We need an indoor security robot for office buildings: wheels, two arms, a face people can read, and cameras up high. It patrols alone at night, and a guard can take over from a distance to press a lift button or pick up something left lying about. We expect to build about 100 a year. The buildings are dry and heated.

It has to go through 2.0 m doors, be no more than 500 mm wide with its arms hanging and 600 mm long, and weigh under 60 kg. Some aisles are only 700 mm wide, and it must line up with a shelf there without shunting. The cameras have to look over 1.5 m partitions, ahead and behind. Each hand carries 1 kg, both at once, anywhere from 300 to 1,400 mm above the floor and 450 mm beyond the robot's own front edge. It should also hold a half-litre bottle, 65 mm thick. I'd like 0.6 m/s, ramps of 1 in 12, and 5 mm door sills.

There must be a stop button that works to IEC 60204-1, category 1, and brings it to rest within half a metre. The arms mustn't drop when the power goes, and it mustn't tip over with loaded arms stretched out, braking or on a ramp. One person must be able to push it away when it's switched off. It runs four hours on a charge and charges itself at the dock we already have: two contact pads 30 mm apart, 68 mm above the floor, up to 8 A. We also want to change the battery on site with the robot standing.

---

**What the brief comes down to**

The loaded robot is taken as 56 kg: 54 kg and 2 kg in the hands. A ramp of 1 in 12 then pulls with 56 × 9.81 × 0.083 = 46 N. The hardest case for the shoulders is 1 kg in each hand with the arm straight and level. It is also the hardest case for the column. Balance would be worst with both loaded arms swung back, which the controls prevent.

**1. Moving in a 700 mm aisle: four mecanum wheels**

A base with two driven wheels and castors is simpler. At the brief's limits its diagonal is √(500² + 600²) = 781 mm, so it cannot turn in the aisle, and it can never correct its position sideways. Four Ø100 mecanum wheels can. Each has its own 60 W gearmotor.

- Speed: 135 rpm × π × 0.1 m = 0.71 m/s.
- Ramp: 46 N × 0.05 m / 4 = 0.57 N·m a wheel, against 2.5 rated. The motor brake holds 0.04 × 26 = 1.0 N·m.

**2. Keeping four wheels on the floor: a rocking rear axle**

On a rigid frame a sill can lift one wheel, and a mecanum base then steers wrongly. The rear pair therefore hangs on a bent steel channel that rocks ±1.5°. Over the 280 mm track this follows 7 mm. A free rocker would leave the robot on three points, so two spring plungers hold it level up to 140 N × 92 mm = 13 N·m. Blocks on the channel then meet the chassis.

**3. Covering 300 to 1,400 mm: lift the shoulders**

The shoulders sit 120 mm behind the base's front edge. A fixed shoulder at 850 mm would need arms of √(570² + 550²) = 792 mm. Scaled from the arm below, that asks about 18 N·m at the shoulder, more than the 16 N·m servo gives. Instead the torso travels 650 mm, with the shoulder axis from 599 to 1,249 mm, and the arm is 717 mm long.

- Drive: about 13.4 kg hangs on the belt, or 131 N. The motor gives 3.2 N·m / 15.9 mm = 201 N. At 100 mm/s a self-locking screw of 3 mm pitch would have to turn at 2,000 rpm, so a toothed belt is used.
- Guide: torso and outstretched, loaded arms make about 52 N·m. Over blocks 90 mm apart on two rails that is 290 N a block, against 11.4 kN.
- Column: one 6063 extrusion carries both rails on its rear web. Its second moment of area of about 0.8 × 10⁶ mm⁴ lets it lean some 0.7 mm at the top.

**4. Seven axes an arm, each against its load**

The arm is estimated at 3.4 kg with its centre 0.25 m out. All torques are for 1 kg at the fingertips.

| Axis | Needed, N·m | Rated, N·m |
|---|---|---|
| Shoulder pitch and roll | 7.0 + 8.3 = 15.3 | 16 |
| Upper arm twist, elbow | 4.3 + 2.4 = 6.7 | 8 |
| Forearm twist | 2.0 + 0.3 = 2.3 | 2.5 |
| Wrist bend | 2.0 + 0.3 = 2.3 | 2.4 |
| Wrist tilt | about 1.7 | 2.4 |

The shoulder shaft runs in two 40 × 52 bearings 20 mm apart, so the arm's weight bypasses the servo. Held out sideways the arm loads each with about 18 N·m / 20 mm = 900 N, against 3.4 kN. At shoulder roll and elbow a yoke of 7075 is driven on one side, and a cheek screwed to it runs on a bearing on the other. At the 25 N·m peak its 21 × 7.5 mm bridge sees about 80 MPa in shear.

**5. A hand for a bottle**

Two geared fingers carry two rubber pads each, set as a V. A 65 mm bottle touches all four pads with each finger about 23° open, out of 29°. The servo's 2.4 N·m, shared by two fingers at 60 mm, presses with 20 N each.

**6. Staying upright**

The 8 kg battery and a 3.2 kg steel bar lie behind the column, against the reach of the arms. More weight there would help with the arms ahead, but it lies behind the rear axle and would make tipping backward easier.

Swung right back, both loaded arms would let the robot tip at an estimated 8°, or 1.4 m/s², and braking on the ramp asks 0.8 + 0.8 = 1.6. The controls therefore never let a hand pass behind the shoulders, even while it stands. From 60° back to hanging, the loaded arms move the centre of gravity (2 × 0.72 + 6.8 × 0.25) / 56 × sin 60° = 0.049 m forward, from 0.073 to 0.122 m ahead of the rear wheels' contact. With the arms straight up, the worst that is left, it lies about 0.61 m high: 0.122 / 0.61 gives 11°, or 2.0 m/s².

Loaded arms stretched ahead leave 1.9 m/s². With a hand more than 0.3 m ahead of the shoulders the robot therefore drives at 0.3 m/s at most and brakes at 0.4 m/s², which asks 1.2 on the ramp. If the power fails, the wheel brakes alone ask 4 × 1.0 N·m / 0.05 m / 56 kg = 1.4 m/s².

**7. Stopping, and letting go**

The stop button works a two-channel safety relay. The wheels ramp down at 0.8 m/s², which takes 0.71² / 1.6 = 0.31 m and 0.9 s. With the arms stretched ahead the gentler ramp takes 0.3² / 0.8 = 0.11 m and 0.75 s. After 1 s two contactors in series cut the drives, and the brakes on wheels, lift, shoulders and elbows close. The shoulder brake holds 0.15 × 200 = 30 N·m, the elbow's 15. The lift's holds 0.3 × 30 = 9 N·m against 131 N × 15.9 mm = 2.1. Twist and wrist servos short their windings and sink slowly. A release switch fed from ahead of the main switch frees the wheels for pushing.

**8. Seeing and being seen**

A thin mast carries front and rear cameras at 1.71 m, tilted 20° down, with a ring light and a beacon. A lidar looks out of a slot in the base through about 290°. Seven ultrasonic sensors and a depth camera watch close to the base, and a second depth camera looks out of the chest. The head shows its eyes on a lamp matrix behind a smoked visor.

Behind the column the lidar is blind. Only the two rear-corner sensors and the rear camera look there, and with them alone the robot could back into someone. A rubber contact strip, 300 mm wide and 25 mm deep, therefore lies across the rear door and stops the wheels when it is touched. From then on they drive only forward until it is free. It yields 12 mm after it trips. Backward the robot creeps at 0.06 m/s: even the gentler ramp takes only 0.06² / 0.8 = 5 mm, and 50 ms of reaction add 3 mm.

**9. Supply and cables**

A 25.6 V, 30 Ah pack holds 768 Wh. Seven Ø3.8 cables reach the torso through an energy chain, bent to at least 9 diameters. In each arm a bus cable runs from servo to servo, through the hollow twist joints and in a free bow past shoulder and elbow. The mast has a fixed harness.

**Making 100 a year**

- Base shells, skirt and visor: vacuum-formed 3 mm ABS and 2.5 mm polycarbonate, then routed. The shapes need draft, and side shells and top covers get lugs or ribs glued inside.
- Arm covers, hands, head and brackets behind the shells: sintered PA12. This allows hollow shapes with bosses and no tools.
- Column and mast: extruded. The column needs 125 m a year, and its rail seats are milled in one clamping.
- Plates: laser-cut, with holes drilled afterwards. Steel of 4 to 5 mm goes to chassis and rocker, aluminium to most of the rest.
- Joint parts: turned or milled aluminium. Axles and finger gears are steel.
- Bought: wheels, motors, servos, bearings, rails, belt, chain, sensors, computer, drivers, relay, contactors and battery.

**Putting it together**

1. Screw column foot and posts to the chassis. Build the wheel drives, mount them on the front beam and rocker under it, then add the counterweight.
2. Fit drivers, power board and the front door with its sensors. Close with the deck, which carries computer, relay, contactors and lift motor.
3. Lower the column with its rails through the deck and bolt it down.
4. Add carriage, cap, idler, belt and chain, then mast and rear housing.
5. Fit shoulder drives, chest, torso shells and head.
6. Build each arm outward, threading the bus cable as each joint closes.
7. Fit pod, covers and skirt. Slide the battery in, plug in the contact strip on the rear door and close the door.

For service, four screws and a plug free the rear door, and two more screws and two plugs free the battery, which comes out by the window in its plate.

**Check against the brief**

- Size: met, 424 mm over the shoulders with the arms hanging straight, 541 long with the contact strip, 1,788 high.
- Mass under 60 kg: to be tested; the estimate is 54 kg.
- 700 mm aisle: met, it moves sideways.
- Cameras over 1.5 m: met, 1.71 m.
- 1 kg a hand: within rated torque for a load centred at the fingertips, but the shoulder and wrist margins are about 4%. The arm's own weight is an estimate, so to be tested.
- Reach 450 mm: met, 532 mm at 300 mm height and 581 mm at 1,400.
- Bottle: met, its 5 N need a friction of 5 / (2 × 20) = 0.13, which rubber gives.
- 0.6 m/s and ramp: met, 0.71 m/s and 0.57 of 2.5 N·m.
- 5 mm sills: the axle follows 7 mm. Crossing them sideways on Ø18 rollers is doubtful, to be tested; if it fails, the controls must take sills head-on.
- Stop: category 1 by its circuit, which brakes under power and then cuts it. 0.31 m of the 0.5 allowed, plus reaction time, to be tested.
- Arms on power loss: met for lift, shoulders and elbows; the twist joints and the wrist sink slowly, and how fast under load is to be tested. Missed for the grip, which may ease and let its load fall. Before release the fingers must be made to hold 1 kg without power. Whether a motor brake or a self-locking gear fits into the 20 mm wide gripper servo, or springs must close the fingers, has to be worked out; the model has none of these yet.
- Tipping: to be tested; by estimate it stands in the poses that the controls allow. With loaded arms ahead it tips at 11°, which bears 1.9 m/s², and the gentler braking asks 1.2 on the ramp, the brakes alone 1.4. With arms stretched sideways it tips at 12°, or 2.1 m/s² against 1.6. Backward it tips at 11° with the arms straight up, or 2.0 m/s² against at most 1.6, a thin margin. Right back it would tip at 8°, and only the controls keep the arms from there: the shoulder has no stop that does. Such a stop, or a safety-rated limit of its angle, has to be designed before release.
- Pushing when off: the brakes can be released, but the force to turn four gearmotors backward is to be tested. With an empty pack the release needs 24 V on the dock contacts.
- Four hours: to be tested; at an estimated mean of 150 W, 768 Wh / 150 W × 0.9 = 4.6 h.
- Dock: the contacts fit, 30 mm apart at 68 mm, rated 10 A. Charging is open: the robot has no charger, so the dock must give about 8 × 3.65 = 29 V, and its pads must stand out, as the contacts end 2 mm behind the base's front. The buyer must be asked about both.
- Battery change standing: met, with hex keys.
- Patrol and remote control: the router is fitted, but the software isn't part of the model and must be written and tested. The fingertips reach the floor √(717² − 599²) − 120 = 274 mm ahead of the base.

One more weak spot: the contact strip stops the robot only once it has touched someone, and it feels only what stands 88 to 112 mm above the floor. Some 30 mm at each rear corner stay bare, and the corners swing out as the robot turns. That it stops within the 12 mm that the strip yields is to be tested. A strip that goes round the corners, and sensing above and below it, must be added or shown to be needless before the robot backs up among people.

design.py (build123d, millimetres) builds the pieces and their assembly, and ends with product, the parts list, where each made piece names the folder of its shop programs. Part 1 of 5:

FILE: design.py
"""Wheeled dual-arm service robot: mecanum base, belt lift, two arms of seven axes, display head and sensor mast."""

import contextlib
import functools
import math
from collections import namedtuple

from build123d import *


# Wheels and axles
WHEEL_D, WHEEL_X, WHEEL_Y = 100, 140, 140
AXLE_Z = WHEEL_D / 2
ROLLERS, ROLLER_D, ROLLER_L = 9, 18, 47
AXLE_BOX_X, AXLE_BOX_HALF, AXLE_SCREW_X = (86, 115), 26, 100
ROCKER_T, ROCKER_HALF, ROCKER_L, ROCKER_PIVOT_Z, ROCKER_SWING = 4, 35, 112, 60, 1.5
STOP_BLOCK, STOP_BLOCK_Z, PLUNGER_X, PLUNGER_Y, PLUNGER_D, PLUNGER_STROKE = (40, 30), (48, 87), 92, 88, 20, 7

# Base: rows are height, half width, how the sides spread toward the rear (per mille), front, rear
CHASSIS_Z, DECK_Z = (90, 95), (239, 243)
SKIRT_Z, WAIST_Z, BAND_Z, CHIN_Z, DOCK_Z, SLOT_TOP = (47, 59), 201, 160, 135, 76, 263
SHELL_WALL, SEAM, GLUE = 3, 0.3, 0.1
PRESS, SLIP, BOND = 0.01, 0.01, 0.024  # one ring of each bearing is pressed (k5 or N7), the other slides (H7 or g6) or is bedded in retaining compound (G7)
FLANK_ROWS = [(35, 177, 0, -246, 249), (95, 182, 0, -255, 257), (155, 183, 0, -257, 262), (215, 179, 0, -249, 260)]
SHOULDER_ROWS = [(189, 181, 0, -254, 262), (201, 180, 0, -251, 261), (214, 177, 6, -247, 260), (226, 171, 18, -241, 258), (234, 163, 34, -234, 255), (239, 152, 55, -223, 249)]
DOME_ROWS = [(253, 157, 62, -228, 260), (274, 151, 62, -216, 256), (296, 137, 70, -160, 251), (328, 105, 80, -38, 238), (353, 56, 40, 72, 208), (359, 26, 0, 115, 182)]
SKIRT_ROWS = [(47, 176, 0, -247, 247), (49, 179, 0, -250, 250), (54, 181, 0, -252, 252), (61, 182, 0, -253, 254), (69, 183, 0, -254, 255)]
NOSE, TAIL, NOSE_FULL, TAIL_FULL = 0.325, 0.16, 3.3, 3  # the round ends' shares of the length, and how full they are
DOOR_HALF, BAND_END_Y, INSERT_Y = 59, -140, 11
REAR_DOOR_HALF = 120  # the battery passes it
CONTACT_STRIP, CONTACT_STRIP_Z = (300, 25, 25), 100  # across, deep and high; it lies between the rear door's lower screws and its vents
REAR_SEAM = [(40, 152), (142, 152, 40), (180, 205)]
COVER_EDGE = [(40, 152 - SEAM), (100, 152 - SEAM), (143, 147, 36), (180, 195)]  # it leaves the seam for a vent slit on each side
CHIN = [(68, CHIN_Z), (86, BAND_Z)]
DOCK = [(85, SKIRT_Z[1]), (74, DOCK_Z)]
DOCK_CONTACT_Z, DOCK_CONTACT_HOLE, DOCK_CONTACT_WALL = 68, 8.2, 2.5
INSERT = [(92, WAIST_Z), (61, 175)]
SONAR_D, SONAR_PITCH, SONAR_Z, SIDE_SONAR_Z = 16, 25, 183, 188
DEPTH_CAMERA, CAMERA_WINDOW, BASE_CAMERA_Z, BASE_CAMERA_Y = (90, 25, 25), (80, 17), 153, -250
LIDAR_Y, POST_D = -160, 16
POSTS = [(s * x, y) for x, y in ((112, -68), (128, 205)) for s in (-1, 1)]
BATTERY_SIZE, BATTERY_Y, BATTERY_PLATE_T, TERMINAL_X, TERMINAL_Z = (230, 162, 104), 155, 4, 35, (150, 178)
BATTERY_BACK = BATTERY_Y + BATTERY_SIZE[1] / 2
COUNTERWEIGHT = (230, 45, 40)  # it lies behind the rear axle, against the reach of the arms

# Column and lift
BEAM_HALF, BEAM_Y, WEB_HALF, WEB_BACK, BEAM_Z = 40, (-26, 9), 13, 46, (107, 1356)
WEB_RAW, LEAD_GROOVE = 14, (0, 5.5, 3)  # the web's half as extruded; from, to and depth of the groove for the limit switches' leads
BEAM_PORTS = [(-29, -8.5), (29, -8.5), (0, 38)]
STRIP_W, STRIP_T, STRIP_FOOT = 46, 0.8, 341
SCUFF_PLATE_T, SCUFF_PLATE_Y, SCUFF_PLATE_TOP = 1.5, (-4, 9), 358
HOUSING_HALF, HOUSING_Y, HOUSING_T, HOUSING_FOOT, HOUSING_KNEE, HOUSING_SCREW_Y = 51, (22, 156), 1.5, 300, 1328, 82
BRACKET_Z, CHAIN_Z = 455, 944
STOP_BUTTON_Z, RESET_BUTTON_Z, RELEASE_Z, MAIN_SWITCH_Z = (1230 - 60 * k for k in range(4))  # on the housing's back
GUARD_Y, GUARD_T = (BEAM_Y[1] + 1, 36), 1
CAP_TOP, CAP_BACK = 1385, 75
MAST, MAST_Y, MAST_Z, MAST_WALL = (64, 22), 52, (1367, 1699), 2
MAST_SEAM = (1.2, 0.5, 4)  # width, depth and distance from the front of the line down each side
RAIL_Y, RAIL_W, RAIL_Z, RAIL_PITCH, BLOCK_Z = 28, 15, (514, 1328), 60, 45
LIFT_RANGE, BUFFER_D, BUFFER_H = (-589, 61), 8, 6  # at the top it leaves a finger's room, 25, under the cap
CHAIN_X, CHAIN_SIZE, CHAIN_R, CHAIN_LOOP_Z, CHAIN_END_Z = -27, (27, 12.5), 38, 812, (-14, 8)  # the energy chain
BELT_PITCH, BELT_W, BELT_BACK, BELT_LAND, BELT_TOOTH, PULLEY_TEETH = 5, 15, 1.17, 0.57, 1.9, 20  # HTD 5M
PULLEY_R = PULLEY_TEETH * BELT_PITCH / (2 * math.pi)
YOKE_Y, PULLEY_Z = (51, 59), (268, 1313)
PULLEY_Y = YOKE_Y[1] + BELT_BACK + PULLEY_R

# Pod
POD, POD_R, POD_Y, POD_Z = 164, 55, 27, (1699, 1740, 1758, 1761)

# Torso and head, about the shoulder axis
TORSO_Y, TORSO_Z, TORSO_D, TORSO_WHITE, TORSO_END, TORSO_ROUND, COVER_WALL = -137, 1188, 162, 69, 115.5, 42, 2.5
CHEST_Z, COLLAR_HALF, COLLAR_BACK = (-46, 47), 53, 157
CHEEK_X, CHEEK_HALF, CROSS_T, CROSS_L, CROSS_Y = (41, 47), 76, 8, 88, 53
CHEEK_WINDOW, CABLE_GROOVE_Z, CABLE_GROOVE_DEEP, CABLE_COVER_LAP, SPIGOT_D = (56, 104), (-4, 24), 4.8, 3, 61
NECK_Y, NECK_D, NECK_WAY, HEAD_Z = 52, 36, 41, 162
NECK_RIM = 1.2  # the flare ends in an upright rim, not in a feather edge
NECK_ROWS = [(NECK_RIM, 24), (6, 14), (14, 6), (24, 2)]  # height, and how far it reaches forward
HEAD_ROWS = [(-29, 103, 54), (-11, 107, 64), (25, 94, 64), (60, 60, 46), (77, 16, 12)]  # depth, half width, half height
VISOR_ROWS = [(-22, 103, 54), (-36, 99, 51), (-47, 81, 41), (-52.5, 46, 23), (-53.5, 12, 6)]
HEAD_FULL, EYE, EYE_X, EYE_Z = 3.4, (29, 45), 37, -3
DISPLAY, MASK_T = (128, 10, 64), 3

# Arms: x is a joint's axis, z points up the arm
SHOULDER_X, UPPER_ARM, UPPER_SEAM, FOREARM, FOREARM_SEAM, WRIST, KNUCKLE, FINGER_L = 167, 279, 194, 236, 178, 47, 74, 81
ARM_D, ARM_WALL, DISC_D, CORE_D, CORE_HALF, THIN_DISC, THICK_DISC, BUMP_HALF, BUMP_END = 58, 2, 90, 67, 26.3, (27, 37), (-27, -48), 19, 102
SHOULDER_CORE_D, SHOULDER_NECK_D = 84, 66
POSE = {1: (-25, 14.5, 23, 60, 22, 39, 24), -1: (-26, 14.5, 23.5, 61, 21, 33, 23)}  # left and right arm, J1 to J7
RANGES = ((-60, 170), (-10, 110), (-90, 90), (0, 130), (-120, 120), (-90, 90), (-60, 60))
SERVO_D, SERVO_L, SERVO_FACE, SERVO_OUT, SERVO_PILOT, SERVO_SPIGOT, SERVO_BRAKE = 56, 44, 20, 7, 12, 32, (32, 7)
TWIST_SPIGOT, HOLLOW_D, PAD_LIP = 22, 8, 1.5  # a bus cable passes each hollow shaft with its crimp contacts bare, and they then latch into the plug
CRADLE_D, CRADLE_T, PAD_Z, PAD_HALF, BRIDGE_TOP, IDLER_X = 63, 6, 47, (22, 11.5), -34.5, -32
SPINE_D, SPINE_BORE, SPINE_Z, TWIST_FACE, TWIST_SERVO = 42, 37, (-56, -189), -150, (36, 66)
TWIST_BEARINGS, TWIST_END, J1_FACE, J1_BEARINGS = (-171, -189), -203, 73, (86, 106)
BUS_D, BUS_WAY, BUS_Z, BUS_X = 4, 7.5, 30.5, -43.5  # the bus cable over a servo and in the thick disc
BUS_PLUG, BUS_PLUG_DEEP, LATCH, WRIST_PLUG_D = (11, 7, 15), 8, (4, 0.8, 0.4), 7  # the latch's width, thickness and barb
SOCKET_R, SOCKET_ANGLES, IDLER_HUB = 21, (15, 75), 15.5  # both sockets of a braked servo lie in the sector that the idler cheek never sweeps
TWIST_SOCKET, SPINE_WINDOW, SPINE_WINDOW_R, SPINE_WINDOW_Z = (-15, 4.5, -96.5), (23, 31), 6.5, -89  # a twist servo's sockets look into the bump through a window in the spine
WRIST_LEAD_D, WRIST_FUSE, WRIST_FUSE_Z = 3.5, (6, 14), -184  # the fuse is soldered into the lead and passes the hollow shaft with it
BOX_SERVO, HORN_FACE, HORN_D = (20, 10, 30, 16), 18.5, 21  # width, nose, tail, half depth
HORN_PLATE, HORN_PLATE_T, GEAR_BORE = 24, 3, 6
EAR_OUT, FINGER_X, FINGER_HALF, FINGER_OPEN, GEAR_T, GEAR_TEETH = 24.5, 12, 26.5, 29, 3, 24
PAD_T, PAD_LEANS, PAD_L, FINGER_SQUEEZE = 3, (24, -9), 28, 2  # two pads make a V that closes round a bottle; the servo drives on past touching

X, Y, Z = Vector(1, 0, 0), Vector(0, 1, 0), Vector(0, 0, 1)
CUT, KEEP = Mode.SUBTRACT, Mode.INTERSECT
FOOTED = (Align.CENTER, Align.CENTER, Align.MIN)
HUNG = (Align.CENTER, Align.CENTER, Align.MAX)
PITCH = {2.5: 0.45, 3: 0.5, 4: 0.7, 5: 0.8, 6: 1, 8: 1.25, 20: 2.5}
CLEARANCE = {2.2: 2.5, 2.5: 2.9, 2.9: 3.3, 3: 3.4, 4: 4.5, 4.2: 4.7, 5: 5.5, 6: 6.6, 8: 9}
COUNTERBORE = {2.2: 4.7, 2.5: 5.2, 2.9: 6.2, 3: 6.2, 4: 7.6, 4.2: 9, 5: 9.5, 6: 11, 8: 14.5}
CAP, BUTTON, SUNK, TAPPING = "ISO4762", "ISO7380", "ISO10642", "TAPPING"


def both(half):
    return -half, half


def grid(xs, ys, zs):
    listed = lambda v: v if isinstance(v, (tuple, list)) else [v]
    return [(x, y, z) for x in listed(xs) for y in listed(ys) for z in listed(zs)]


def circle(d, count, start=0):
    return [(d / 2 * math.cos(a), d / 2 * math.sin(a)) for a in (math.radians(start + 360 * k / count) for k in range(count))]


def facing(way, points):
    """Places whose z points along the way."""
    return [Location(Plane(origin=p, z_dir=way)) for p in points]


class Screws(namedtuple("Screws", "standard d length grip places")):
    """A set of like screws. Each place is the middle of the face under the head; the thread begins one grip below it."""

    def at(self, *frames):
        return self._replace(places=[frame * place for frame in frames for place in self.places])


# Frames of the sub-assemblies
SIDES = {1: "left", -1: "right"}
AXLES = {(s, e): Pos(0, e * WHEEL_Y, AXLE_Z) * Rot(0, 0, 90 - 90 * s) for s in (1, -1) for e in (-1, 1)}  # x points out of the robot
ALONG_X = Location(Plane(origin=(0, 0, 0), x_dir=Y, z_dir=X))  # lays a piece that is round about z along x
TORSO = Pos(0, TORSO_Y, TORSO_Z)
CROSS_PLATES = [Pos(0, CROSS_Y, CHEEK_HALF - CROSS_T / 2), Pos(0, CROSS_Y, CROSS_T / 2 - CHEEK_HALF), Pos(0, sum(YOKE_Y) / 2 - TORSO_Y, CROSS_L / 2 - CHEEK_HALF) * Rot(-90, 0, 0)]
HEAD = Pos(0, 0, HEAD_Z)
POD_AT = Pos(0, POD_Y, POD_Z[0])
SERVO_AT = Pos(SERVO_FACE, 0, 0) * ALONG_X
J6_SERVO, J7_SERVO = Location(Plane(origin=(0, 0, 0), x_dir=-Z, z_dir=X)), Pos(0, 0, -WRIST) * Location(Plane(origin=(0, 0, 0), x_dir=X, z_dir=Y))
J7_HORN = Location(Plane(origin=(0, 0, 0), x_dir=X, z_dir=Y))
GRIP_SERVO = Location(Plane(origin=(FINGER_X, 0, -KNUCKLE), x_dir=Z, z_dir=Y))
GRIP_SHAFT = Location(Plane(origin=(-FINGER_X, 0, -KNUCKLE), x_dir=-Z, z_dir=Y))
DRIVERS = [Pos(x, -178, CHASSIS_Z[1]) for x in both(42)] + [Pos(x, 0, CHASSIS_Z[1]) for x in (105, -105)]  # front wheels, converter, lift, rear wheels
POWER_BOARD, HUB_BOARD = Pos(0, -95, CHASSIS_Z[1] + 8), Pos(0, CROSS_Y + 4, CROSS_T - CHEEK_HALF + 6)
FACE_BOARD, RING_BOARD = HEAD * Pos(0, -10, EYE_Z) * Rot(90, 0, 0), Pos(0, 0, 42)
POWER_BOARD_SIZE, HUB_BOARD_SIZE, FACE_BOARD_SIZE, RING_BOARD_D, BOARD_T = (160, 90), (76, 62), (124, 58), (146, 100), 1.6
MEGA_FIT_PITCH, MEGA_FIT_PEGS = 5.7, (6.2, 3.2)  # the pegs from the middle of its two pins
USB_WINDOW, USB_WINDOW_X = (38, 15), 18  # in the face board: room of a micro-B plug's body, 10.6 x 8.5, and of its travel

AXLE_MOTOR = Screws(CAP, 3, 30, 25, facing(X, [(AXLE_BOX_X[0] + 25, y, z) for y, z in circle(38, 4, 45)]))
AXLE_END = Screws(CAP, 6, 16, 4, facing(X, [(WHEEL_X + 20, 0, 0)]))
AXLE_FRONT = Screws(CAP, 6, 30, CHASSIS_Z[1] - AXLE_Z - AXLE_BOX_HALF, facing(Z, grid(AXLE_SCREW_X, both(20), CHASSIS_Z[1] - AXLE_Z)))
AXLE_REAR = Screws(CAP, 6, 16, ROCKER_T, facing(Z, grid(AXLE_SCREW_X, both(20), AXLE_BOX_HALF + ROCKER_T)))
PIVOT_FLANGE, PIVOT_GAP = 2, 2.3
PIVOTS = [Pos(0, WHEEL_Y, ROCKER_PIVOT_Z) * Rot(0, 0, a) * Pos(0, ROCKER_HALF + PIVOT_GAP, 0) for a in (0, 180)]
PIVOT_BLOCK = Screws(CAP, 5, 16, 5, facing(Z, grid(both(16), 6, CHASSIS_Z[1] - ROCKER_PIVOT_Z)))
PIVOT_SUNK = PIVOT_BLOCK._replace(standard=SUNK)
STOP_BLOCKS = [Pos(x, WHEEL_Y - ROCKER_HALF, 0) for x in both(PLUNGER_X)]
STOP_BLOCK_FIX = Screws(CAP, 5, 35, STOP_BLOCK[1], facing(-Y, grid(both(15), -STOP_BLOCK[1], ROCKER_PIVOT_Z)))
PLUNGER_AT = Pos(0, PLUNGER_Y + ROCKER_HALF - WHEEL_Y, CHASSIS_Z[0] - PLUNGER_STROKE)
COUNTERWEIGHT_FIX = Screws(SUNK, 6, 16, 5, facing(Z, grid((*both(35), *both(95)), 213, CHASSIS_Z[1])))
FOOT = Screws(CAP, 8, 16, 5, facing(-Z, grid(both(52), (-34, 46), CHASSIS_Z[0])))
BEAM_FOOT = Screws(CAP, 6, 35, BEAM_Z[0] - CHASSIS_Z[0], facing(-Z, [(x, y, CHASSIS_Z[0]) for x, y in BEAM_PORTS]))
POST_FOOT = Screws(CAP, 6, 16, 5, facing(-Z, [(x, y, CHASSIS_Z[0]) for x, y in POSTS]))
POST_TOP = Screws(BUTTON, 6, 16, 4, facing(Z, [(x, y, DECK_Z[1]) for x, y in POSTS]))
BATTERY_FIX = Screws(CAP, 6, 12, BATTERY_PLATE_T, facing(Y, grid(both(70), BATTERY_BACK + BATTERY_PLATE_T, (110, 180))))
BATTERY_PLATE_FIX = Screws(CAP, 6, 16, BATTERY_PLATE_T, facing(Y, grid(both(60), BATTERY_BACK + BATTERY_PLATE_T, 72)))
DRIVER_FIX = Screws(CAP, 4, 8, 3.6, facing(Z, [(-29, -29, 3.6), (29, 29, 3.6)]))
POWER_BOARD_FIX = Screws(CAP, 3, 14, 8 + BOARD_T, facing(Z, grid(both(75), both(40), BOARD_T)))
LIDAR_FIX = Screws(BUTTON, 3, 8, 4, facing(Z, [(x, LIDAR_Y + y, DECK_Z[1]) for x, y in circle(64, 4, 45)]))
COMPUTER_Y, ROUTER_X, ROUTER_Y = -78, -92, 20
COMPUTER_FIX = Screws(BUTTON, 3, 8, 4, facing(Z, grid(both(40), (COMPUTER_Y - 35, COMPUTER_Y + 15), DECK_Z[1])))
ROUTER_FIX = Screws(BUTTON, 3, 8, 4, facing(Z, grid(ROUTER_X, (ROUTER_Y - 25, ROUTER_Y + 25), DECK_Z[1])))
SAFETY_RELAY_AT, CONTACTORS = (-70, 135), [Pos(100, y, 0) for y in (-20, 165)]
SAFETY_RELAY_FIX = Screws(BUTTON, 3, 8, 4, facing(Z, grid(SAFETY_RELAY_AT[0], [SAFETY_RELAY_AT[1] + y for y in both(40)], DECK_Z[1])))
CONTACTOR_FIX = Screws(BUTTON, 3, 8, 4, facing(Z, grid(both(20), 0, DECK_Z[1])))
SHOULDER_FIX = Screws(BUTTON, 3, 8, SHELL_WALL, facing(-Z, [(x, y, DECK_Z[0] - SHELL_WALL) for x, y in ((-137, 20), (137, 20), (0, -205), (0, 238))]))
SLOT_WALL_FIX = Screws(BUTTON, 3, 8, 4.6, facing(Z, [(x, y, DECK_Z[1] + 4.6) for x, y in ((79, -1), (143, 120), (95, 233))]))
RIB_Y, RIB_X, RIB_BACK = (-43, 196), (70, 60), 238
RIB_FIX = [Screws(TAPPING, 4.2, 16, 4, facing(-Z, grid(both(RIB_X[0]), RIB_Y[0], DECK_Z[0]))),
           Screws(TAPPING, 4.2, 16, 5.5, facing(Y, grid(both(RIB_X[1]), RIB_BACK + 5.5, 253.5)))]  # the rear panel's are reached from behind, through the slot wall
LUG_FIX = Screws(TAPPING, 4.2, 16, 5, facing(-Z, grid(158, both(55), CHASSIS_Z[0])))
CORNER_FIX = {s: Screws(TAPPING, 4.2, 16, 5, facing(-Z, [(s * 150, 205, CHASSIS_Z[0])])) for s in (1, -1)}
WING_FIX = Screws(TAPPING, 4.2, 16, 5, facing(-Z, grid(both(104), -216, CHASSIS_Z[0])))
FRONT_DOOR_FIX = Screws(TAPPING, 4.2, 19, 9, facing(-Z, grid(both(42), -228, CHASSIS_Z[0] - 4)))
REAR_DOOR_FIX = Screws(CAP, 4, 8, 4.6, facing(Y, grid(both(100), BATTERY_BACK + BATTERY_PLATE_T + 4.6, (80, 180))))
SKIRT_FIX = Screws(CAP, 4, 50, CHASSIS_Z[0] - SKIRT_Z[0], facing(-Z, grid(both(72), -220, SKIRT_Z[0])))
SKIRT_REAR_FIX = Screws(CAP, 4, 10, SHELL_WALL, facing(-Z, grid(both(72), 222, SKIRT_Z[0])))
CAMERA_FIX = Screws(CAP, 3, 8, 4, facing(Y, grid(both(22.5), DEPTH_CAMERA[1] + 4, 0)))
BASE_CAMERA, CHEST_CAMERA = Pos(0, BASE_CAMERA_Y, BASE_CAMERA_Z), Pos(0, -77, 0)
DOCK_CONTACTS = facing(-Y, grid(both(15), -252, DOCK_CONTACT_Z))
CONTACT_LEAD = facing(Y, [(-112, 255, CONTACT_STRIP_Z)])[0]  # where the lead ends in the strip's back, through the rear door

RAILS = {s: Pos(s * WEB_HALF, RAIL_Y, sum(RAIL_Z) / 2) * Location(Plane(origin=(0, 0, 0), x_dir=Z, z_dir=X * s)) for s in (1, -1)}
RAIL_FIX = Screws(CAP, 4, 16, 9.7, facing(Z, grid([RAIL_PITCH * (k - 6.5) for k in range(14)], 0, 9.7)))
BLOCKS = {s: [Pos(0, 0, TORSO_Z + z - sum(RAIL_Z) / 2) * RAILS[s] for z in both(BLOCK_Z)] for s in (1, -1)}
BLOCK_FIX = Screws(SUNK, 4, 10, 6, facing(Z, grid(both(13), both(13), CHEEK_X[1] - WEB_HALF)))
CROSS_FIX = {s: Screws(SUNK, 4, 16, 6, facing(X * s, grid(s * CHEEK_X[1], both(20), 0))) for s in (1, -1)}
MOTOR_PLATE_X, MOTOR_PILOT = (WEB_HALF, WEB_HALF + 8), 22
LIFT_MOTOR = Pos(MOTOR_PLATE_X[1], PULLEY_Y, PULLEY_Z[0]) * Location(Plane(origin=(0, 0, 0), x_dir=Z, z_dir=-X))
LIFT_MOTOR_FIX = Screws(SUNK, 4, 16, 8, facing(Z, [(x, y, 8) for x, y in circle(35, 4, 45)]))
MOTOR_PLATE_WEB = Screws(CAP, 5, 14, 8, facing(X, grid(MOTOR_PLATE_X[1], RAIL_Y, (271, 288))))
MOTOR_PLATE_DECK = Screws(CAP, 4, 12, 4, facing(-Z, grid(sum(MOTOR_PLATE_X) / 2, (52, 100), DECK_Z[0])))
CAP_FIX = Screws(CAP, 6, 20, 4, facing(Z, [(x, y, BEAM_Z[1] + 4) for x, y in BEAM_PORTS]))
MAST_FOOT = Screws(CAP, 5, 10, MAST_WALL, facing(Y, grid(both(23), MAST_Y - MAST[1] / 2 + MAST_WALL, 1376)))  # they clamp the front wall of the tube to its socket
MAST_TOP = Screws(TAPPING, 4.2, 13, MAST_WALL + 0.2, facing(-Y, grid(both(23), MAST_Y - MAST[1] / 2, 1681)))
TENSION = Screws(CAP, 4, 30, 20, facing(Z, grid(both(13), 69, BEAM_Z[1] + 18)))
TAKE_UP, IDLER_SLOT, IDLER_WALL = 2, 10.5, WEB_BACK + 10  # the idler is set this far up or down; its fork slides on the web
IDLER_FORK_X, IDLER_FORK_Y, IDLER_FORK_Z = (-IDLER_SLOT - 11, 30 - IDLER_SLOT), (WEB_BACK, 94.5), (1299, BEAM_Z[1] - TAKE_UP)
STAYS = facing(Y, grid(both(15), IDLER_FORK_Y[1], 1305))
HOUSING_BACK = Screws(BUTTON, 4, 8, HOUSING_T, [Pos(0, HOUSING_Y[1] - IDLER_FORK_Y[1], 0) * place for place in STAYS])
HOUSING_SIDE = {z: Screws(BUTTON, 4, 8, HOUSING_T, [p for s in (1, -1) for p in facing(X * s, [(s * HOUSING_HALF, HOUSING_SCREW_Y, z)])]) for z in (BRACKET_Z, CHAIN_Z)}
STOP_BAR_TOP = TORSO_Z - CHEEK_HALF + LIFT_RANGE[0] - BUFFER_H
WEB_FIX = {z: Screws(CAP, 4, 16, 8, facing(Y, grid(both(9), WEB_BACK + 8, z))) for z in (BRACKET_Z, STOP_BAR_TOP - 8)}
BUFFER_POST_L = BEAM_Z[1] - TORSO_Z - CHEEK_HALF - LIFT_RANGE[1] - BUFFER_H
LIFT_BUFFERS, BUFFER_POSTS = facing(Z, grid(both(28), WEB_BACK + 6, STOP_BAR_TOP)), facing(-Z, grid(both(43), 35, BEAM_Z[1]))
LIMIT_SWITCHES = facing(Y, grid(-3.5, WEB_BACK, (STOP_BAR_TOP + 34, TORSO_Z + LIFT_RANGE[1] + 2)))
LIMIT_FIX = Screws(SUNK, 3, 10, 4, facing(Z, grid(both(8.5), 0, 4)))
CLAMP_FIX = Screws(CAP, 4, 16, 9, facing(Z, grid(both(13), both(14), CROSS_T / 2 + 9)))
CHAIN_POST, CHAIN_POST_Y, CHAIN_Y = (20, 10), 117, (YOKE_Y[1], YOKE_Y[1] + 2 * CHAIN_R)
CHAIN_POST_FIX = [Screws(CAP, 4, 12, 4, facing(-Z, grid(both(5), CHAIN_POST_Y, DECK_Z[0]))), Screws(CAP, 4, 20, 10, facing(Z, grid(both(5), CHAIN_POST_Y, CHAIN_Z + 5)))]
CHAIN_ENDS = [Pos(CHAIN_X, y, z) for y, z in zip(CHAIN_Y, (TORSO_Z - CHEEK_HALF + 14, CHAIN_Z))]  # on the yoke and on the chain bracket
CHAIN_END_FIX = Screws(SUNK, 3, 8, 2, facing(Y, grid(both(5), 2, 0)))

J1_AT = {s: Rot(0, 0, 90 - 90 * s) * ALONG_X for s in (1, -1)}
J1_FIX = Screws(CAP, 5, 12, 6, facing(Z, [(x, y, CHEEK_X[1] + 6) for x, y in circle(75, 4, 45)]))
HUB_BOARD_FIX = Screws(CAP, 3, 14, 6 + BOARD_T, facing(Z, grid(both(22), both(26), BOARD_T)))
CHEST_FIX = Screws(CAP, 4, 10, 3, facing(Z, grid(both(13), CROSS_Y - 36, CROSS_T - CHEEK_HALF + 3)))
NECK_FIX = Screws(CAP, 4, 20, 13, facing(Z, grid(both(10.5), NECK_Y, CHEEK_HALF + 13)))
BELLY_FIX = Screws(BUTTON, 4, 10, 3, facing(-Z, grid(both(10.5), NECK_Y, -CHEEK_HALF - 3)))
HEAD_FIX = Screws(TAPPING, 2.9, 16, 5, facing(-Y, grid(both(9), NECK_Y + 3, HEAD_Z - 22)))
FACE_FIX = Screws(TAPPING, 2.9, 9.5, BOARD_T, facing(Z, grid(both(57), both(24), BOARD_T)))
VISOR_FIX = Screws(TAPPING, 2.9, 13, 5, facing(Y, grid(both(78), HEAD_ROWS[0][0] + 5, 0)))  # from the back of the head
DISPLAY_FIX = Screws(CAP, 3, 8, MASK_T, facing(Y, grid(both(56), HEAD_ROWS[0][0], [EYE_Z + z for z in both(24)])))
RING_FIX = Screws(TAPPING, 2.9, 9.5, BOARD_T, facing(Z, [(x, y, BOARD_T) for x, y in circle(112, 4, 45)]))
LID_FIX = Screws(TAPPING, 2.9, 13, 3, facing(Z, [(x, y, POD_Z[3] - POD_Z[0]) for x, y in circle(162, 4, 45)]))
POD_CAMERAS = [Rot(0, 0, a) * Pos(0, 12 - POD / 2, 10) * Rot(110, 0, 0) for a in (0, 180)]
SPEAKER, MICROPHONE = facing(Y, [(0, 65, 9)])[0], facing(-Y, [(0, -39, -44)])[0]  # in the head

SERVO_CASE = Screws(CAP, 3, 8, 2.8, facing(Z, [(x, y, 2.8) for x, y in circle(40, 4, 45)]))
J1_CASE = Screws(CAP, 3, 12, 6, facing(Z, [(x, y, 6) for x, y in circle(40, 4, 45)]))
SERVO_FLANGE = Screws(CAP, 3, 10, 4, facing(Z, [(x, y, SERVO_OUT + 4) for x, y in circle(22, 6, 30)]))
J1_FLANGE = Screws(CAP, 3, 25, 19, facing(Z, [(x, y, SERVO_OUT + 19) for x, y in circle(22, 6)]))
PAD_FIX = Screws(CAP, 4, 20, 13, facing(-Z, grid(both(13), both(6.5), PAD_Z - 13)))
CUFF_FIX = Screws(CAP, 4, 12, 5, facing(-Z, grid(both(13), both(6.5), FOREARM + TWIST_END - 5)))
CORE_FIX = {s: Screws(BUTTON, 3, 8, 2.3, facing(X * s, [(s * (PAD_HALF[0] + 2.3), 0, 41)])) for s in (1, -1)}
DOWEL_L = 8  # half in a servo's flange, half in what it drives
FLANGE_DOWEL = Screws(None, 4, DOWEL_L, 0, facing(Z, [(11, 0, SERVO_OUT)]))
TWIST_DOWELS = Screws(None, 3, DOWEL_L, 0, facing(Z, [(x, y, 5) for x, y in circle(15, 2, 45)]))
IDLER_CHEEK_FIX = Screws(CAP, 3, 12, 6, facing(-X, grid(IDLER_X - 6, both(6.5), BRIDGE_TOP - 3.5)))
SPINE_FIX = Screws(SUNK, 3, 6, (SPINE_D - SPINE_BORE) / 2 - 0.25, [p for x, y in circle(SPINE_D - 0.5, 4, 45) for p in facing(Vector(x, y).normalized(), [(x, y, SPINE_Z[0] - 9)])])
TWIST_AT = Pos(0, 0, TWIST_FACE) * Rot(180, 0, 0)
TWIST_CASE = Screws(CAP, 3, 10, 4, facing(Z, [(x, y, 4) for x, y in circle(28, 4, 45)]))
TWIST_FLANGE = Screws(CAP, 3, 16, 10, facing(Z, [(x, y, 15) for x, y in circle(15, 4)]))
SHELL_RIBS = (-85, -135)
SHELL_FIX = Screws(TAPPING, 2.2, 9.5, 3 + SEAM / 2, facing(-X, grid(-3, both(24.3), SHELL_RIBS)))
HORN_FIX = Screws(CAP, 2.5, 8, HORN_PLATE_T, facing(Z, [(x, y, HORN_FACE + HORN_PLATE_T) for x, y in circle(16, 4, 45)]))
FINGER_FIX = Screws(CAP, 2.5, 10, GEAR_T + 2.4, facing(Z, [(x, y, HORN_FACE + GEAR_T + 2.4) for x, y in circle(16, 4, 45)]))
WRIST_CAP_FIX = Screws(TAPPING, 2.2, 9.5, 4.5, facing(-X, [(EAR_OUT - 4.5, 0, 20)]))  # reached through the other ear
BUSH_D, BUSH_L = 8, 9
BUSH_FIX = Screws(BUTTON, 3, 12, BUSH_L, facing(-Z, [(0, 0, -BOX_SERVO[3] - BUSH_L)]))
BOX_SIDE = Screws(CAP, 2.5, 8, 4, facing(-Y, grid(18, -BOX_SERVO[0] / 2 - 4, both(7))))
BOX_TAIL = Screws(BUTTON, 2.5, 6, 2, facing(X, grid(BOX_SERVO[2] + 2, 0, both(12))))
PALM_SIDE = Screws(BUTTON, 2.5, 6, 2, facing(Y, grid((10, 24), BOX_SERVO[0] / 2 + 2, 0)))


# Features that many pieces share; each works on the part that is being built
def block(x, y, z, mode=Mode.ADD):
    with Locations(tuple((a + b) / 2 for a, b in (x, y, z))):
        Box(*(abs(b - a) for a, b in (x, y, z)), mode=mode)


def drum(d, span, way=Z, at=(0, 0, 0), mode=Mode.ADD):
    with Locations(*facing(way, [Vector(at) + way * min(span)])):
        Cylinder(d / 2, abs(span[1] - span[0]), align=FOOTED, mode=mode)


def holes(places, d, top, bottom, mode=CUT):
    with Locations(*[place * Pos(0, 0, top) for place in places]):
        Cylinder(d / 2, top - bottom, align=HUNG, mode=mode)


def outline(corners):
    """A closed outline through corners (u, v) or (u, v, radius)."""
    with BuildSketch() as sketch:
        area = sum(a[0] * b[1] - a[1] * b[0] for a, b in zip(corners, corners[1:] + corners[:1]))
        Polygon(*[c[:2] for c in (corners if area > 0 else corners[::-1])], align=None)
        for radius in sorted({c[2] for c in corners if len(c) > 2}):
            fillet([v for v in sketch.vertices() if any(c[2:] == (radius,) and math.dist(c[:2], (v.X, v.Y)) < 1e-6 for c in corners)], radius)
    return sketch.sketch


def mirrored(half):
    """Corners on the side of +u, closed by their mirror image."""
    return half + [(-c[0], *c[1:]) for c in half[::-1]]


def prism(shape, way, span, mode=Mode.ADD):
    """Extrudes a sketch or a list of corners: (y, z) along X, (x, z) along Y, (x, y) along Z."""
    plane = Plane.YZ if way == X else Plane.XZ if way == Y else Plane.XY
    sketch = outline(shape) if isinstance(shape, list) else shape
    extrude(Pos(way * min(span)) * (plane * sketch), amount=abs(span[1] - span[0]), dir=way, mode=mode)


def turn(profile, mode=Mode.ADD):
    """Revolves corners (radius, z) about z."""
    revolve(Plane.XZ * outline(profile), Axis.Z, mode=mode)


def clear(screws, sink=0, depth=None):
    """Clearance holes, with a counterbore of that depth or with the countersink of their heads."""
    holes(screws.places, CLEARANCE[screws.d], max(sink, 0.5), -(depth or screws.grip))
    if screws.standard == SUNK:
        head, hole = 1.12 * screws.d + 0.02, CLEARANCE[screws.d] / 2
        with Locations(*[place * Pos(0, 0, 0.5) for place in screws.places]):
            Cone(hole, head + 0.5, head + 0.5 - hole, align=HUNG, mode=CUT)
    elif sink:
        holes(screws.places, COUNTERBORE[screws.d], sink, 0)


def thread(screws, through=None, core=True):
    """Tapped holes, blind or through that thickness; pilot holes for screws that cut their own thread."""
    top, tip = 0.5 - screws.grip, -screws.length
    if screws.standard == TAPPING:
        holes(screws.places, round(0.78 * screws.d, 1), top, tip - 1)
    elif through:
        holes(screws.places, screws.d, top, -screws.grip - through)
    else:
        pitch = PITCH[screws.d]
        holes(screws.places, screws.d, top, tip - 1.6 * pitch)
        if core:
            holes(screws.places, screws.d - pitch, top, tip - 3.6 * pitch)


def dowel_holes(dowels, way):
    """Blind reamed holes, above (1) or below (-1) the face that the dowels cross."""
    places = [place * Rot(90 + 90 * way, 0, 0) for place in dowels.places]
    holes(places, dowels.d, 0.5, -dowels.length / 2 - 0.5)
    holes(places, dowels.d - 0.25, 0.5, -dowels.length / 2 - 1)


def tapped(*sets):
    """The tapped holes of a bought unit."""
    point = lambda place, z: [round(v, 3) for v in (place * Pos(0, 0, z)).position]
    return [{"male": False, "d": s.d, "pitch": PITCH[s.d], "from": point(p, -s.grip), "to": point(p, -s.length - 1.6 * PITCH[s.d])} for s in sets for p in s.places]


def studs(places, length=6):
    return Screws(CAP, 4, length, 0, places)


def rounded_end(half, reach, full, count=16):
    """Points of half a superellipse, from +half round to -half."""
    turns = [math.pi * k / count for k in range(count + 1)]
    sizes = [(abs(math.cos(t)) ** full + abs(math.sin(t)) ** full) ** (-1 / full) for t in turns]
    return [(half * r * math.cos(t), reach * r * math.sin(t)) for t, r in zip(turns, sizes)]


def plan(z, half, spread, front, rear):
    """The base's outline at one height: a round nose and a squarer tail, with straight sides between them."""
    nose, tail = NOSE * (rear - front), TAIL * (rear - front)
    ends = [[(-u, front + nose - v) for u, v in rounded_end(half, nose, NOSE_FULL)], [(u, rear - tail + v) for u, v in rounded_end(half, tail, TAIL_FULL)]]
    return [Vector(x * (1 + spread / 1000 * y / half), y, z) for end in ends for x, y in end]


def oval(y, half, high):
    upper = rounded_end(half, high, HEAD_FULL)[:-1]
    return [Vector(-s * u, y, s * v) for s in (1, -1) for u, v in upper]


def skin(rings, wall, axis):
    """A smooth solid through rings of points; with a wall, the room that lies that far inside it."""
    count, last, moved = len(rings[0]), len(rings) - 1, []
    for j, ring in enumerate(rings):
        normals = []
        for i, point in enumerate(ring):
            steps = [(b - a).normalized() for a, b in ((ring[i - 1], point), (point, ring[(i + 1) % count]))]
            rises = [rings[k + 1][i] - rings[k][i] for k in (j - 1, j) if 0 <= k < last]
            normals.append((steps[0] + steps[1]).cross(sum((r / r.length**2 for r in rises), Vector())).normalized())
        way = math.copysign(wall, normals[0].dot(ring[0] - sum(ring, Vector()) / count))
        level = sum(n.dot(axis) for n in normals) / count
        if j in (0, last):
            normals = [n + axis * ((math.copysign(1, level) if abs(level) > 0.7 else level) - n.dot(axis)) for n in normals]
        moved.append([point - n * way for point, n in zip(ring, normals)])
    wires = []
    for ring in moved:
        if axis == Y:
            wires.append(Wire([Edge.make_spline(ring, periodic=True, parameters=list(range(count + 1)))]))
            continue
        nose, tail = ring[: count // 2], ring[count // 2 :]
        out, back = (tail[0] - nose[-1]).normalized(), (nose[0] - tail[-1]).normalized()
        ends = [Edge.make_spline(e, [a * (e[1] - e[0]).length, b * (e[1] - e[0]).length], parameters=list(range(len(e))), scale=False) for e, a, b in ((nose, back, out), (tail, out, back))]
        wires.append(Wire([ends[0], Edge.make_line(nose[-1], tail[0]), ends[1], Edge.make_line(tail[-1], nose[0])]))
    return Solid.make_loft(wires)


@functools.cache
def flank(wall=0):
    return skin([plan(*row) for row in FLANK_ROWS], wall, Z)


@functools.cache
def shoulder(wall=0):
    return skin([plan(*row) for row in SHOULDER_ROWS], wall, Z)


@functools.cache
def dome(wall=0):
    return skin([plan(*row) for row in DOME_ROWS], wall, Z)


@functools.cache
def tray(wall=0):
    return skin([plan(*row) for row in SKIRT_ROWS], wall, Z)


@functools.cache
def skull(wall=0):
    return skin([oval(*row) for row in HEAD_ROWS], wall, Y)


@functools.cache
def face(wall=0):
    return skin([oval(*row) for row in VISOR_ROWS], wall, Y)


def sonar_place(step, z, s=1):
    """A place on the flank at one of the points of its outline, with z out of it and x level."""
    ring = plan(z, 181.5, 0, -254, 261.5)
    along = (ring[step + 1] - ring[step - 1]).normalized()
    out = Vector(s * along.Y, -along.X, 0)
    return Location(Plane(origin=(s * ring[step].X, ring[step].Y, z), x_dir=Z.cross(out), z_dir=out))


FRONT_SONARS = [sonar_place(8, SONAR_Z), sonar_place(12, SONAR_Z), sonar_place(12, SONAR_Z, -1)]
REAR_SONARS = {s: sonar_place(21, SONAR_Z, s) for s in (1, -1)}
SIDE_SONAR = Location(Plane(origin=(181, 0, SIDE_SONAR_Z), x_dir=Y, z_dir=X))


def sonar_holes(places, d=SONAR_D):
    holes([place * Pos(x, 0, 0) for place in places for x in both(SONAR_PITCH / 2)], d, 5, -9)


def rounded_slot(size):
    with BuildSketch() as sketch:
        SlotOverall(*size)
    return sketch.sketch


def rounded_plate(size, radius):
    with BuildSketch() as sketch:
        RectangleRounded(*size, radius)
    return sketch.sketch


# The base's skin
def band_outline(gap):
    """The black band from the front, grown by the gap."""
    return mirrored([(CHIN[0][0] + gap / 2, CHIN_Z - gap, 4), (CHIN[1][0] + gap / 2, BAND_Z - gap, 4), (200, BAND_Z - gap), (200, WAIST_Z + 10)])


def band_end(gap):
    """The black band from the side, grown by the gap."""
    return [(BAND_END_Y + 4 + gap, WAIST_Z + 10), (BAND_END_Y - 16 + gap, BAND_Z - gap, 14), (-200, BAND_Z - gap), (-200, 120), (-280, 120), (-280, WAIST_Z + 10)]


def dock_outline(gap):
    return mirrored([(DOCK[0][0] + gap, DOCK[0][1] - 1), (DOCK[1][0] + gap, DOCK_Z + gap, 4)])


def insert_outline(gap):
    return mirrored([(INSERT[1][0] + gap / 2, INSERT[1][1] - gap, 6), (INSERT[0][0] + 6 + gap, WAIST_Z + 5)])


def band_room(gap):
    with BuildPart() as room:
        prism(band_outline(gap), Y, (-280, -100))
        prism(band_end(gap), X, both(210), KEEP)
    return room.part


def flank_wall(x, y, z):
    """The part of the flank's wall that lies in a box."""
    add(flank())
    block(x, y, z, KEEP)
    add(flank(SHELL_WALL), mode=CUT)


@functools.cache
def make_side_shell_left():
    with BuildPart() as shell:
        flank_wall((DOOR_HALF, 200), both(280), (SKIRT_Z[1] + SEAM, WAIST_Z - SEAM))
        block((0, REAR_DOOR_HALF), (200, 280), (40, 220), CUT)
        add(band_room(SEAM), mode=CUT)
        prism(dock_outline(SEAM), Y, (-280, -200), CUT)
        prism(Pos(INSERT_Y, 0) * outline(insert_outline(SEAM)), X, (160, 200), CUT)
        sonar_holes([REAR_SONARS[1]])
    return shell.part


def make_side_shell_right():
    return mirror(make_side_shell_left(), Plane.YZ)


def make_sensor_band():
    with BuildPart() as band:
        flank_wall(both(200), (-280, BAND_END_Y + 10), (CHIN_Z - 5, WAIST_Z - SEAM))
        add(band_room(0), mode=KEEP)
        prism(camera_window(1 + GLUE), Y, (-270, -240), CUT)
        sonar_holes(FRONT_SONARS)
    return band.part


def camera_window(gap):
    return Pos(0, BASE_CAMERA_Z) * rounded_slot([size + 2 * gap for size in CAMERA_WINDOW])


def make_camera_bezel():
    with BuildPart() as bezel:
        prism(camera_window(1), Y, (-257.2, -254))
        prism(camera_window(-0.7), Y, (-270, -240), CUT)
    return bezel.part


def flank_section(wall, deeper):
    """The flank's wall where it runs straight, as a sketch on the xz plane's side of +x."""
    cut = lambda w: Plane.XZ.to_local_coords((flank(w) & Plane.XZ * outline([(145, 50), (235, 50), (235, 210), (145, 210)])).faces()[0])
    return cut(wall) - cut(deeper) if deeper else cut(wall)


def make_side_insert():
    with BuildPart() as insert:
        prism(flank_section(0, SHELL_WALL + 2), Y, both(110))
        prism(insert_outline(0), X, (160, 200), KEEP)
        with BuildPart() as flange:  # glued behind the side shell
            prism(flank_section(SHELL_WALL + GLUE, SHELL_WALL + 2), Y, both(INSERT[0][0] + 3))
            block((160, 200), both(110), (INSERT[1][1] - 10, WAIST_Z), KEEP)
        block((160, 200), both(120), (WAIST_Z - SEAM, 220), CUT)
        sonar_holes([SIDE_SONAR], SONAR_D + 0.15)  # printed holes stray more than drilled ones
    return insert.part


def make_shell_lug():
    with BuildPart() as lug:
        prism(flank_section(SHELL_WALL + GLUE, None), Y, both(65))
        prism([(150, CHASSIS_Z[1]), (190, CHASSIS_Z[1]), (190, 145), (175, 145), (175, 118, 6), (166, 109), (150, 109)], Y, both(70), KEEP)
        block((140, 174), both(45), (CHASSIS_Z[1] + 3, 150), CUT)
        thread(LUG_FIX)
    return lug.part


def backing(x, y, top, foot):
    """A wall that lies close behind the flank, on a foot that is screwed to the chassis."""
    with BuildPart() as wall:
        add(flank(SHELL_WALL + GLUE))
        block(x, y, (CHASSIS_Z[1], top), KEEP)
        with BuildPart(mode=CUT):
            add(flank(2 * SHELL_WALL))
            block(*foot, (CHASSIS_Z[1] - 1, CHASSIS_Z[1] + 14), CUT)
    return wall.part


@functools.cache
def make_corner_lug_left():  # holds the side shell's rear end
    with BuildPart() as lug:
        add(backing((REAR_DOOR_HALF + 2, 200), (195, 280), BAND_Z, ((140, 200), (190, 280))))
        thread(CORNER_FIX[1])
    return lug.part


def make_corner_lug_right():
    return mirror(make_corner_lug_left(), Plane.YZ)


def make_front_door():
    half, back = DOOR_HALF - SEAM, BASE_CAMERA_Y + DEPTH_CAMERA[1]
    with BuildPart() as door:
        flank_wall(both(half), (-280, -200), (DOCK_Z + SEAM, CHIN_Z - SEAM))
        prism([(-258, CHIN_Z - 18), (-254.6, CHIN_Z + 1), (-258, CHIN_Z + 1)], X, both(60), CUT)  # the bevel under the band
        with BuildPart():  # carrier of band and camera
            add(flank(SHELL_WALL + GLUE))
            block(both(half), (-280, back + 4), (CHASSIS_Z[1], WAIST_Z - 4), KEEP)
            block(both(DEPTH_CAMERA[0] / 2 + 7), (-280, back), (CHASSIS_Z[1] + 13, 210), CUT)
            block(both(DEPTH_CAMERA[0] / 2 + 7), (-280, -200), (BASE_CAMERA_Z + 13, 210), CUT)
            block(both(36), (-280, -200), (CHASSIS_Z[1] + 13, CHIN_Z), CUT)
        for s in (1, -1):  # wings that back the band and the side shells' front ends
            add(backing((s * (half - 2), s * 118), (-280, -208), BAND_Z + 10, ((s * 96, s * 112), (-280, -200))))
        block(both(half - 3), (-252, -240), (CHASSIS_Z[1], CHASSIS_Z[1] + 13))
        block(both(30), (-246, -200), (CHASSIS_Z[1] + 3, CHASSIS_Z[1] + 14), CUT)
        thread(FRONT_DOOR_FIX)
        thread(WING_FIX)
        clear(CAMERA_FIX.at(BASE_CAMERA))
    return door.part


def make_rear_door():
    with BuildPart() as door:
        with BuildPart():  # bosses that stand on the battery plate
            holes(REAR_DOOR_FIX.places, 13, 15, -REAR_DOOR_FIX.grip, Mode.ADD)
            add(flank(1), mode=KEEP)
        with BuildPart():
            flank_wall(both(REAR_DOOR_HALF - SEAM), (200, 280), (SKIRT_Z[1] + 2 * SEAM, WAIST_Z - 2 * SEAM))
        with Locations(*grid([-24 + 8 * k for k in range(7)], 258, 128)):  # vents
            Box(3, 12, 22, mode=CUT)
        clear(REAR_DOOR_FIX, sink=20)
        holes([CONTACT_LEAD], 5, 0, -20)
    return door.part


def make_dock_plate():
    foot = DOCK_CONTACT_Z - DOCK_CONTACT_HOLE / 2 - DOCK_CONTACT_WALL
    with BuildPart() as plate:
        add(flank())
        prism(dock_outline(0), Y, (-280, -242), KEEP)
        block(both(100), (-280, -200), (40, SKIRT_Z[1] + SEAM), CUT)
        prism([(-243, foot), (-243, CHASSIS_Z[0]), (-220, CHASSIS_Z[0]), (-220, CHASSIS_Z[0] - 4), (-238, CHASSIS_Z[0] - 4, 2), (-238, foot)], X, both(52))  # the bracket, which closes round both contacts
        clear(FRONT_DOOR_FIX)
        holes(DOCK_CONTACTS, DOCK_CONTACT_HOLE, 5, -16)
    return plate.part


SHOULDER_OPENING = mirrored([(122, -192, 80), (146, 228, 20)])
SKIRT_OPENING = mirrored([(153, -203, 20), (170, -174, 40), (170, 204, 12)])
COLUMN_OPENING = mirrored([(BEAM_HALF + 2, BEAM_Y[0] - 2.5, 4), (BEAM_HALF + 2, BEAM_Y[1] - 3), (HOUSING_HALF + 1.5, BEAM_Y[1] - 3, 4), (HOUSING_HALF + 1.5, HOUSING_Y[1] + 2, 4)])


def make_shoulder_cover():
    with BuildPart() as cover:
        add(shoulder())
        block(both(200), both(280), (WAIST_Z, 260), KEEP)
        add(shoulder(SHELL_WALL), mode=CUT)
        prism(SHOULDER_OPENING, Z, (225, 250), CUT)
        clear(SHOULDER_FIX)
    return cover.part

def make_skirt():
    with BuildPart() as skirt:
        add(tray())
        block(both(200), both(280), (40, SKIRT_Z[1]), KEEP)
        add(tray(SHELL_WALL), mode=CUT)
        prism(SKIRT_OPENING, Z, (40, 70), CUT)
        for screws in (SKIRT_FIX, SKIRT_REAR_FIX):
            clear(screws, depth=SHELL_WALL + 1)
    return skirt.part


def dome_side(y):
    """The plan of what lies between the rear seam and that end."""
    edge = COVER_EDGE if y < 0 else REAR_SEAM
    return outline(mirrored(edge + [(edge[-1][0], y)]))


def dome_wall(y):
    add(dome())
    prism(dome_side(y), Z, (SLOT_TOP, 380), KEEP)
    add(dome(SHELL_WALL), mode=CUT)
    prism(COLUMN_OPENING, Z, (280, 380), CUT)


def make_top_cover():
    with BuildPart() as cover:
        dome_wall(-280)
    return cover.part


def make_rear_panel():
    with BuildPart() as panel:
        dome_wall(280)
    return panel.part


def cover_rib(k):
    y, inner, outer, foot = RIB_Y[k], RIB_X[k] - 7, RIB_X[k] + 7, DECK_Z[1] + 18
    with BuildPart() as rib:
        block(both(outer), (y - 11, y + 11), (DECK_Z[1], 380))
        add(Pos(0, 0, -GLUE) * dome(SHELL_WALL), mode=KEEP)
        block(both(outer), (y - 11, RIB_BACK if k else y + 11), (DECK_Z[1], foot))
        with BuildPart(mode=CUT):
            block(both(inner), (y - 12, y + 12), (foot, 380))
            add(Pos(0, 0, -4) * dome(SHELL_WALL), mode=KEEP)
            block(both(inner), (y - 12, RIB_BACK + 1), (DECK_Z[1] - 1, foot + 1))
        thread(RIB_FIX[k])
    return rib.part


def make_front_rib():
    return cover_rib(0)


def make_rear_rib():
    return cover_rib(1)


@functools.cache
def make_slot_wall_left():
    corners = [(SEAM, 249), (118, 243, 60), (160, 222, 25), (159, 150), (153, 62, 12), (72, -20)]
    inner = [(68.5, -16.5), (148, 64, 7), (154, 150), (155, 219, 20), (117, 238, 55), (SEAM, 244)]
    with BuildPart() as wall:
        prism(corners + inner, Z, (DECK_Z[1], SLOT_TOP - 0.2))
        holes(SLOT_WALL_FIX.places[:1], 15, 0, -SLOT_WALL_FIX.grip, Mode.ADD)  # feet
        prism([(136, 112, 4), (155, 112), (156, 128), (136, 128, 4)], Z, (DECK_Z[1], DECK_Z[1] + SLOT_WALL_FIX.grip))
        prism([(87, 227, 3), (103, 227, 3), (103, 240), (87, 241)], Z, (DECK_Z[1], DECK_Z[1] + SLOT_WALL_FIX.grip))
        block((RIB_X[1] - 8, RIB_X[1] + 8), (RIB_BACK, 244), (DECK_Z[1], SLOT_TOP - 0.2))
        clear(SLOT_WALL_FIX)
        clear(RIB_FIX[1], sink=6)
    return wall.part


def make_slot_wall_right():
    return mirror(make_slot_wall_left(), Plane.YZ)


# The base's frame and wheel drives
HALF_TURN = Rot(0, 0, 180)
SLOT_WALL_SCREWS = SLOT_WALL_FIX._replace(places=SLOT_WALL_FIX.places + [Pos(-2 * p.position.X, 0, 0) * p for p in SLOT_WALL_FIX.places])
FRONT_AXLE_SCREWS, REAR_AXLE_SCREWS = AXLE_FRONT.at(AXLES[1, -1], AXLES[-1, -1]), AXLE_REAR.at(AXLES[1, 1], AXLES[-1, 1])
DOCK_WAY, CHASSIS_WAYS = (0, -192), [(-92, -98), (-105, 48)]


def make_chassis_plate():
    half = [(70, -238, 60), (135, -216, 20), (152, -185, 4), (110, -185, 6), (110, -95, 6), (170, -95, 8), (170, 95, 8), (84, 95, 6), (84, 185, 6), (165, 185, 8), (160, 226, 20), (125, BATTERY_BACK - 0.5, 20)]
    with BuildPart() as plate:
        prism(mirrored(half), Z, CHASSIS_Z)
        for screws in (FOOT, POST_FOOT, COUNTERWEIGHT_FIX, WING_FIX, *CORNER_FIX.values(), LUG_FIX.at(Pos(), HALF_TURN), PIVOT_SUNK.at(*PIVOTS)):
            clear(screws)
        for screws in (FRONT_AXLE_SCREWS, BEAM_FOOT, FRONT_DOOR_FIX):
            clear(screws, depth=20)
        for screws in (DRIVER_FIX.at(*DRIVERS), POWER_BOARD_FIX.at(POWER_BOARD), SKIRT_FIX):
            thread(screws, through=5)
        holes(facing(Z, [(x, y, CHASSIS_Z[1]) for x, y in CHASSIS_WAYS]), 18, 1, -6)
        holes(facing(Z, grid(both(RIB_X[0]), RIB_Y[0], CHASSIS_Z[1])), 10, 1, -6)  # a driver's way to the front rib's screws
        drum(12, CHASSIS_Z, at=(*DOCK_WAY, 0), mode=CUT)
    return plate.part


def make_counterweight():
    length, deep, high = COUNTERWEIGHT
    with BuildPart() as weight:
        block(both(length / 2), (BATTERY_BACK - deep, BATTERY_BACK), (CHASSIS_Z[0] - high, CHASSIS_Z[0]))
        drum(16, (BATTERY_BACK - deep, BATTERY_BACK - deep + 8), Y, (0, 0, ROCKER_PIVOT_Z), CUT)  # room of the pivot screw's head
        for screws in (COUNTERWEIGHT_FIX, BATTERY_PLATE_FIX, SKIRT_REAR_FIX):
            thread(screws)
    return weight.part


def make_battery_plate():  # it stays on the pack, and its window is the handle
    with BuildPart() as plate:
        prism(mirrored([(110, 62, 6), (110, 190, 6)]), Y, (BATTERY_BACK, BATTERY_BACK + BATTERY_PLATE_T))
        prism(mirrored([(50, 116, 6), (50, 182, 3)]), Y, (BATTERY_BACK, BATTERY_BACK + BATTERY_PLATE_T), CUT)
        for screws in (BATTERY_FIX, BATTERY_PLATE_FIX):
            clear(screws)
        thread(REAR_DOOR_FIX, through=BATTERY_PLATE_T)
    return plate.part


SWITCH_LEADS_Y = 151  # they rise between the chain bracket and the housing's back
DECK_WAYS = [(33, 138, 40), (111, 122, 14), (0, SWITCH_LEADS_Y, 14)]  # x, y, diameter


def make_deck():
    half = [(40, -222, 200), (108, -206, 60), (140, -160, 90), (148, -70), (162, 222, 28), (118, 245, 100)]
    with BuildPart() as deck:
        prism(mirrored(half), Z, DECK_Z)
        prism(mirrored([(BEAM_HALF + 0.3, BEAM_Y[0] - 0.3, 2), (BEAM_HALF + 0.3, BEAM_Y[1] + 0.3, 1), (WEB_RAW + 0.3, BEAM_Y[1] + 0.3, 1), (WEB_RAW + 0.3, WEB_BACK + 0.3, 1)]), Z, (230, 250), CUT)
        drum(52, (230, 250), at=(0, LIDAR_Y, 0), mode=CUT)
        for x, y, d in DECK_WAYS:
            drum(d, DECK_Z, at=(x, y, 0), mode=CUT)
        for screws in (POST_TOP, LIDAR_FIX, COMPUTER_FIX, ROUTER_FIX, SAFETY_RELAY_FIX, CONTACTOR_FIX.at(*CONTACTORS), MOTOR_PLATE_DECK, CHAIN_POST_FIX[0], RIB_FIX[0]):
            clear(screws)
        for screws in (SHOULDER_FIX, SLOT_WALL_SCREWS):
            thread(screws, through=4)
    return deck.part


POST_L = DECK_Z[0] - CHASSIS_Z[1]
POST_PROFILE = [(0, 0), (POST_D / 2 - 0.5, 0), (POST_D / 2, 0.5), (POST_D / 2, POST_L - 0.5), (POST_D / 2 - 0.5, POST_L), (0, POST_L)]


def make_deck_post():
    with BuildPart() as post:
        turn(POST_PROFILE)
        thread(Screws(CAP, 6, 12, 0, facing(Z, [(0, 0, POST_L)]) + facing(-Z, [(0, 0, 0)])))
    return post.part


def make_axle_beam():
    with BuildPart() as beam:
        block(both(AXLE_SCREW_X + 10), (-WHEEL_Y - 30, -WHEEL_Y + 30), (AXLE_Z + AXLE_BOX_HALF, CHASSIS_Z[0]))
        clear(FRONT_AXLE_SCREWS)
    return beam.part


ROCKER_TOP, ROCKER_DROP, ROCKER_FOOT, PIVOT_BORE = AXLE_BOX_HALF + ROCKER_T, ROCKER_PIVOT_Z - AXLE_Z, -2, 12


def make_rocker():
    inner = ROCKER_HALF - ROCKER_T
    with BuildPart() as rocker:
        prism(mirrored([(inner, AXLE_BOX_HALF, ROCKER_T), (inner, ROCKER_FOOT), (ROCKER_HALF, ROCKER_FOOT), (ROCKER_HALF, ROCKER_TOP, 2 * ROCKER_T)]), X, both(ROCKER_L))
        clear(AXLE_REAR.at(Pos(), HALF_TURN))
        drum(6, both(40), Y, (0, 0, ROCKER_DROP), CUT)  # tapped M6 for the shoulder screws
        thread(STOP_BLOCK_FIX.at(*[AXLES[1, 1].inverse() * place for place in STOP_BLOCKS]), through=ROCKER_T)
    return rocker.part


def make_stop_block():  # its plunger holds the rocker level up to 13 N m, and its outer edge ends the swing on the chassis
    with BuildPart() as stop:
        block(both(STOP_BLOCK[0] / 2), (-STOP_BLOCK[1], 0), STOP_BLOCK_Z)
        drum(PLUNGER_D, STOP_BLOCK_Z, at=(0, PLUNGER_AT.position.Y, 0), mode=CUT)  # tapped M20
        clear(STOP_BLOCK_FIX)
    return stop.part


def make_pivot_block():
    with BuildPart() as pivot:
        prism(mirrored([(12, -12, 6), (22, 8, 6), (22, CHASSIS_Z[0] - ROCKER_PIVOT_Z)]), Y, (0, 12))
        drum(PIVOT_BORE, (-1, 13), Y, mode=CUT)
        thread(PIVOT_BLOCK)
    return pivot.part


AXLE_BEARINGS = {"6902": 88, "6001": 105}  # where each begins
AXLE_COLLAR, AXLE_SEAT = (95, AXLE_BEARINGS["6001"]), AXLE_BEARINGS["6001"] + 8.2
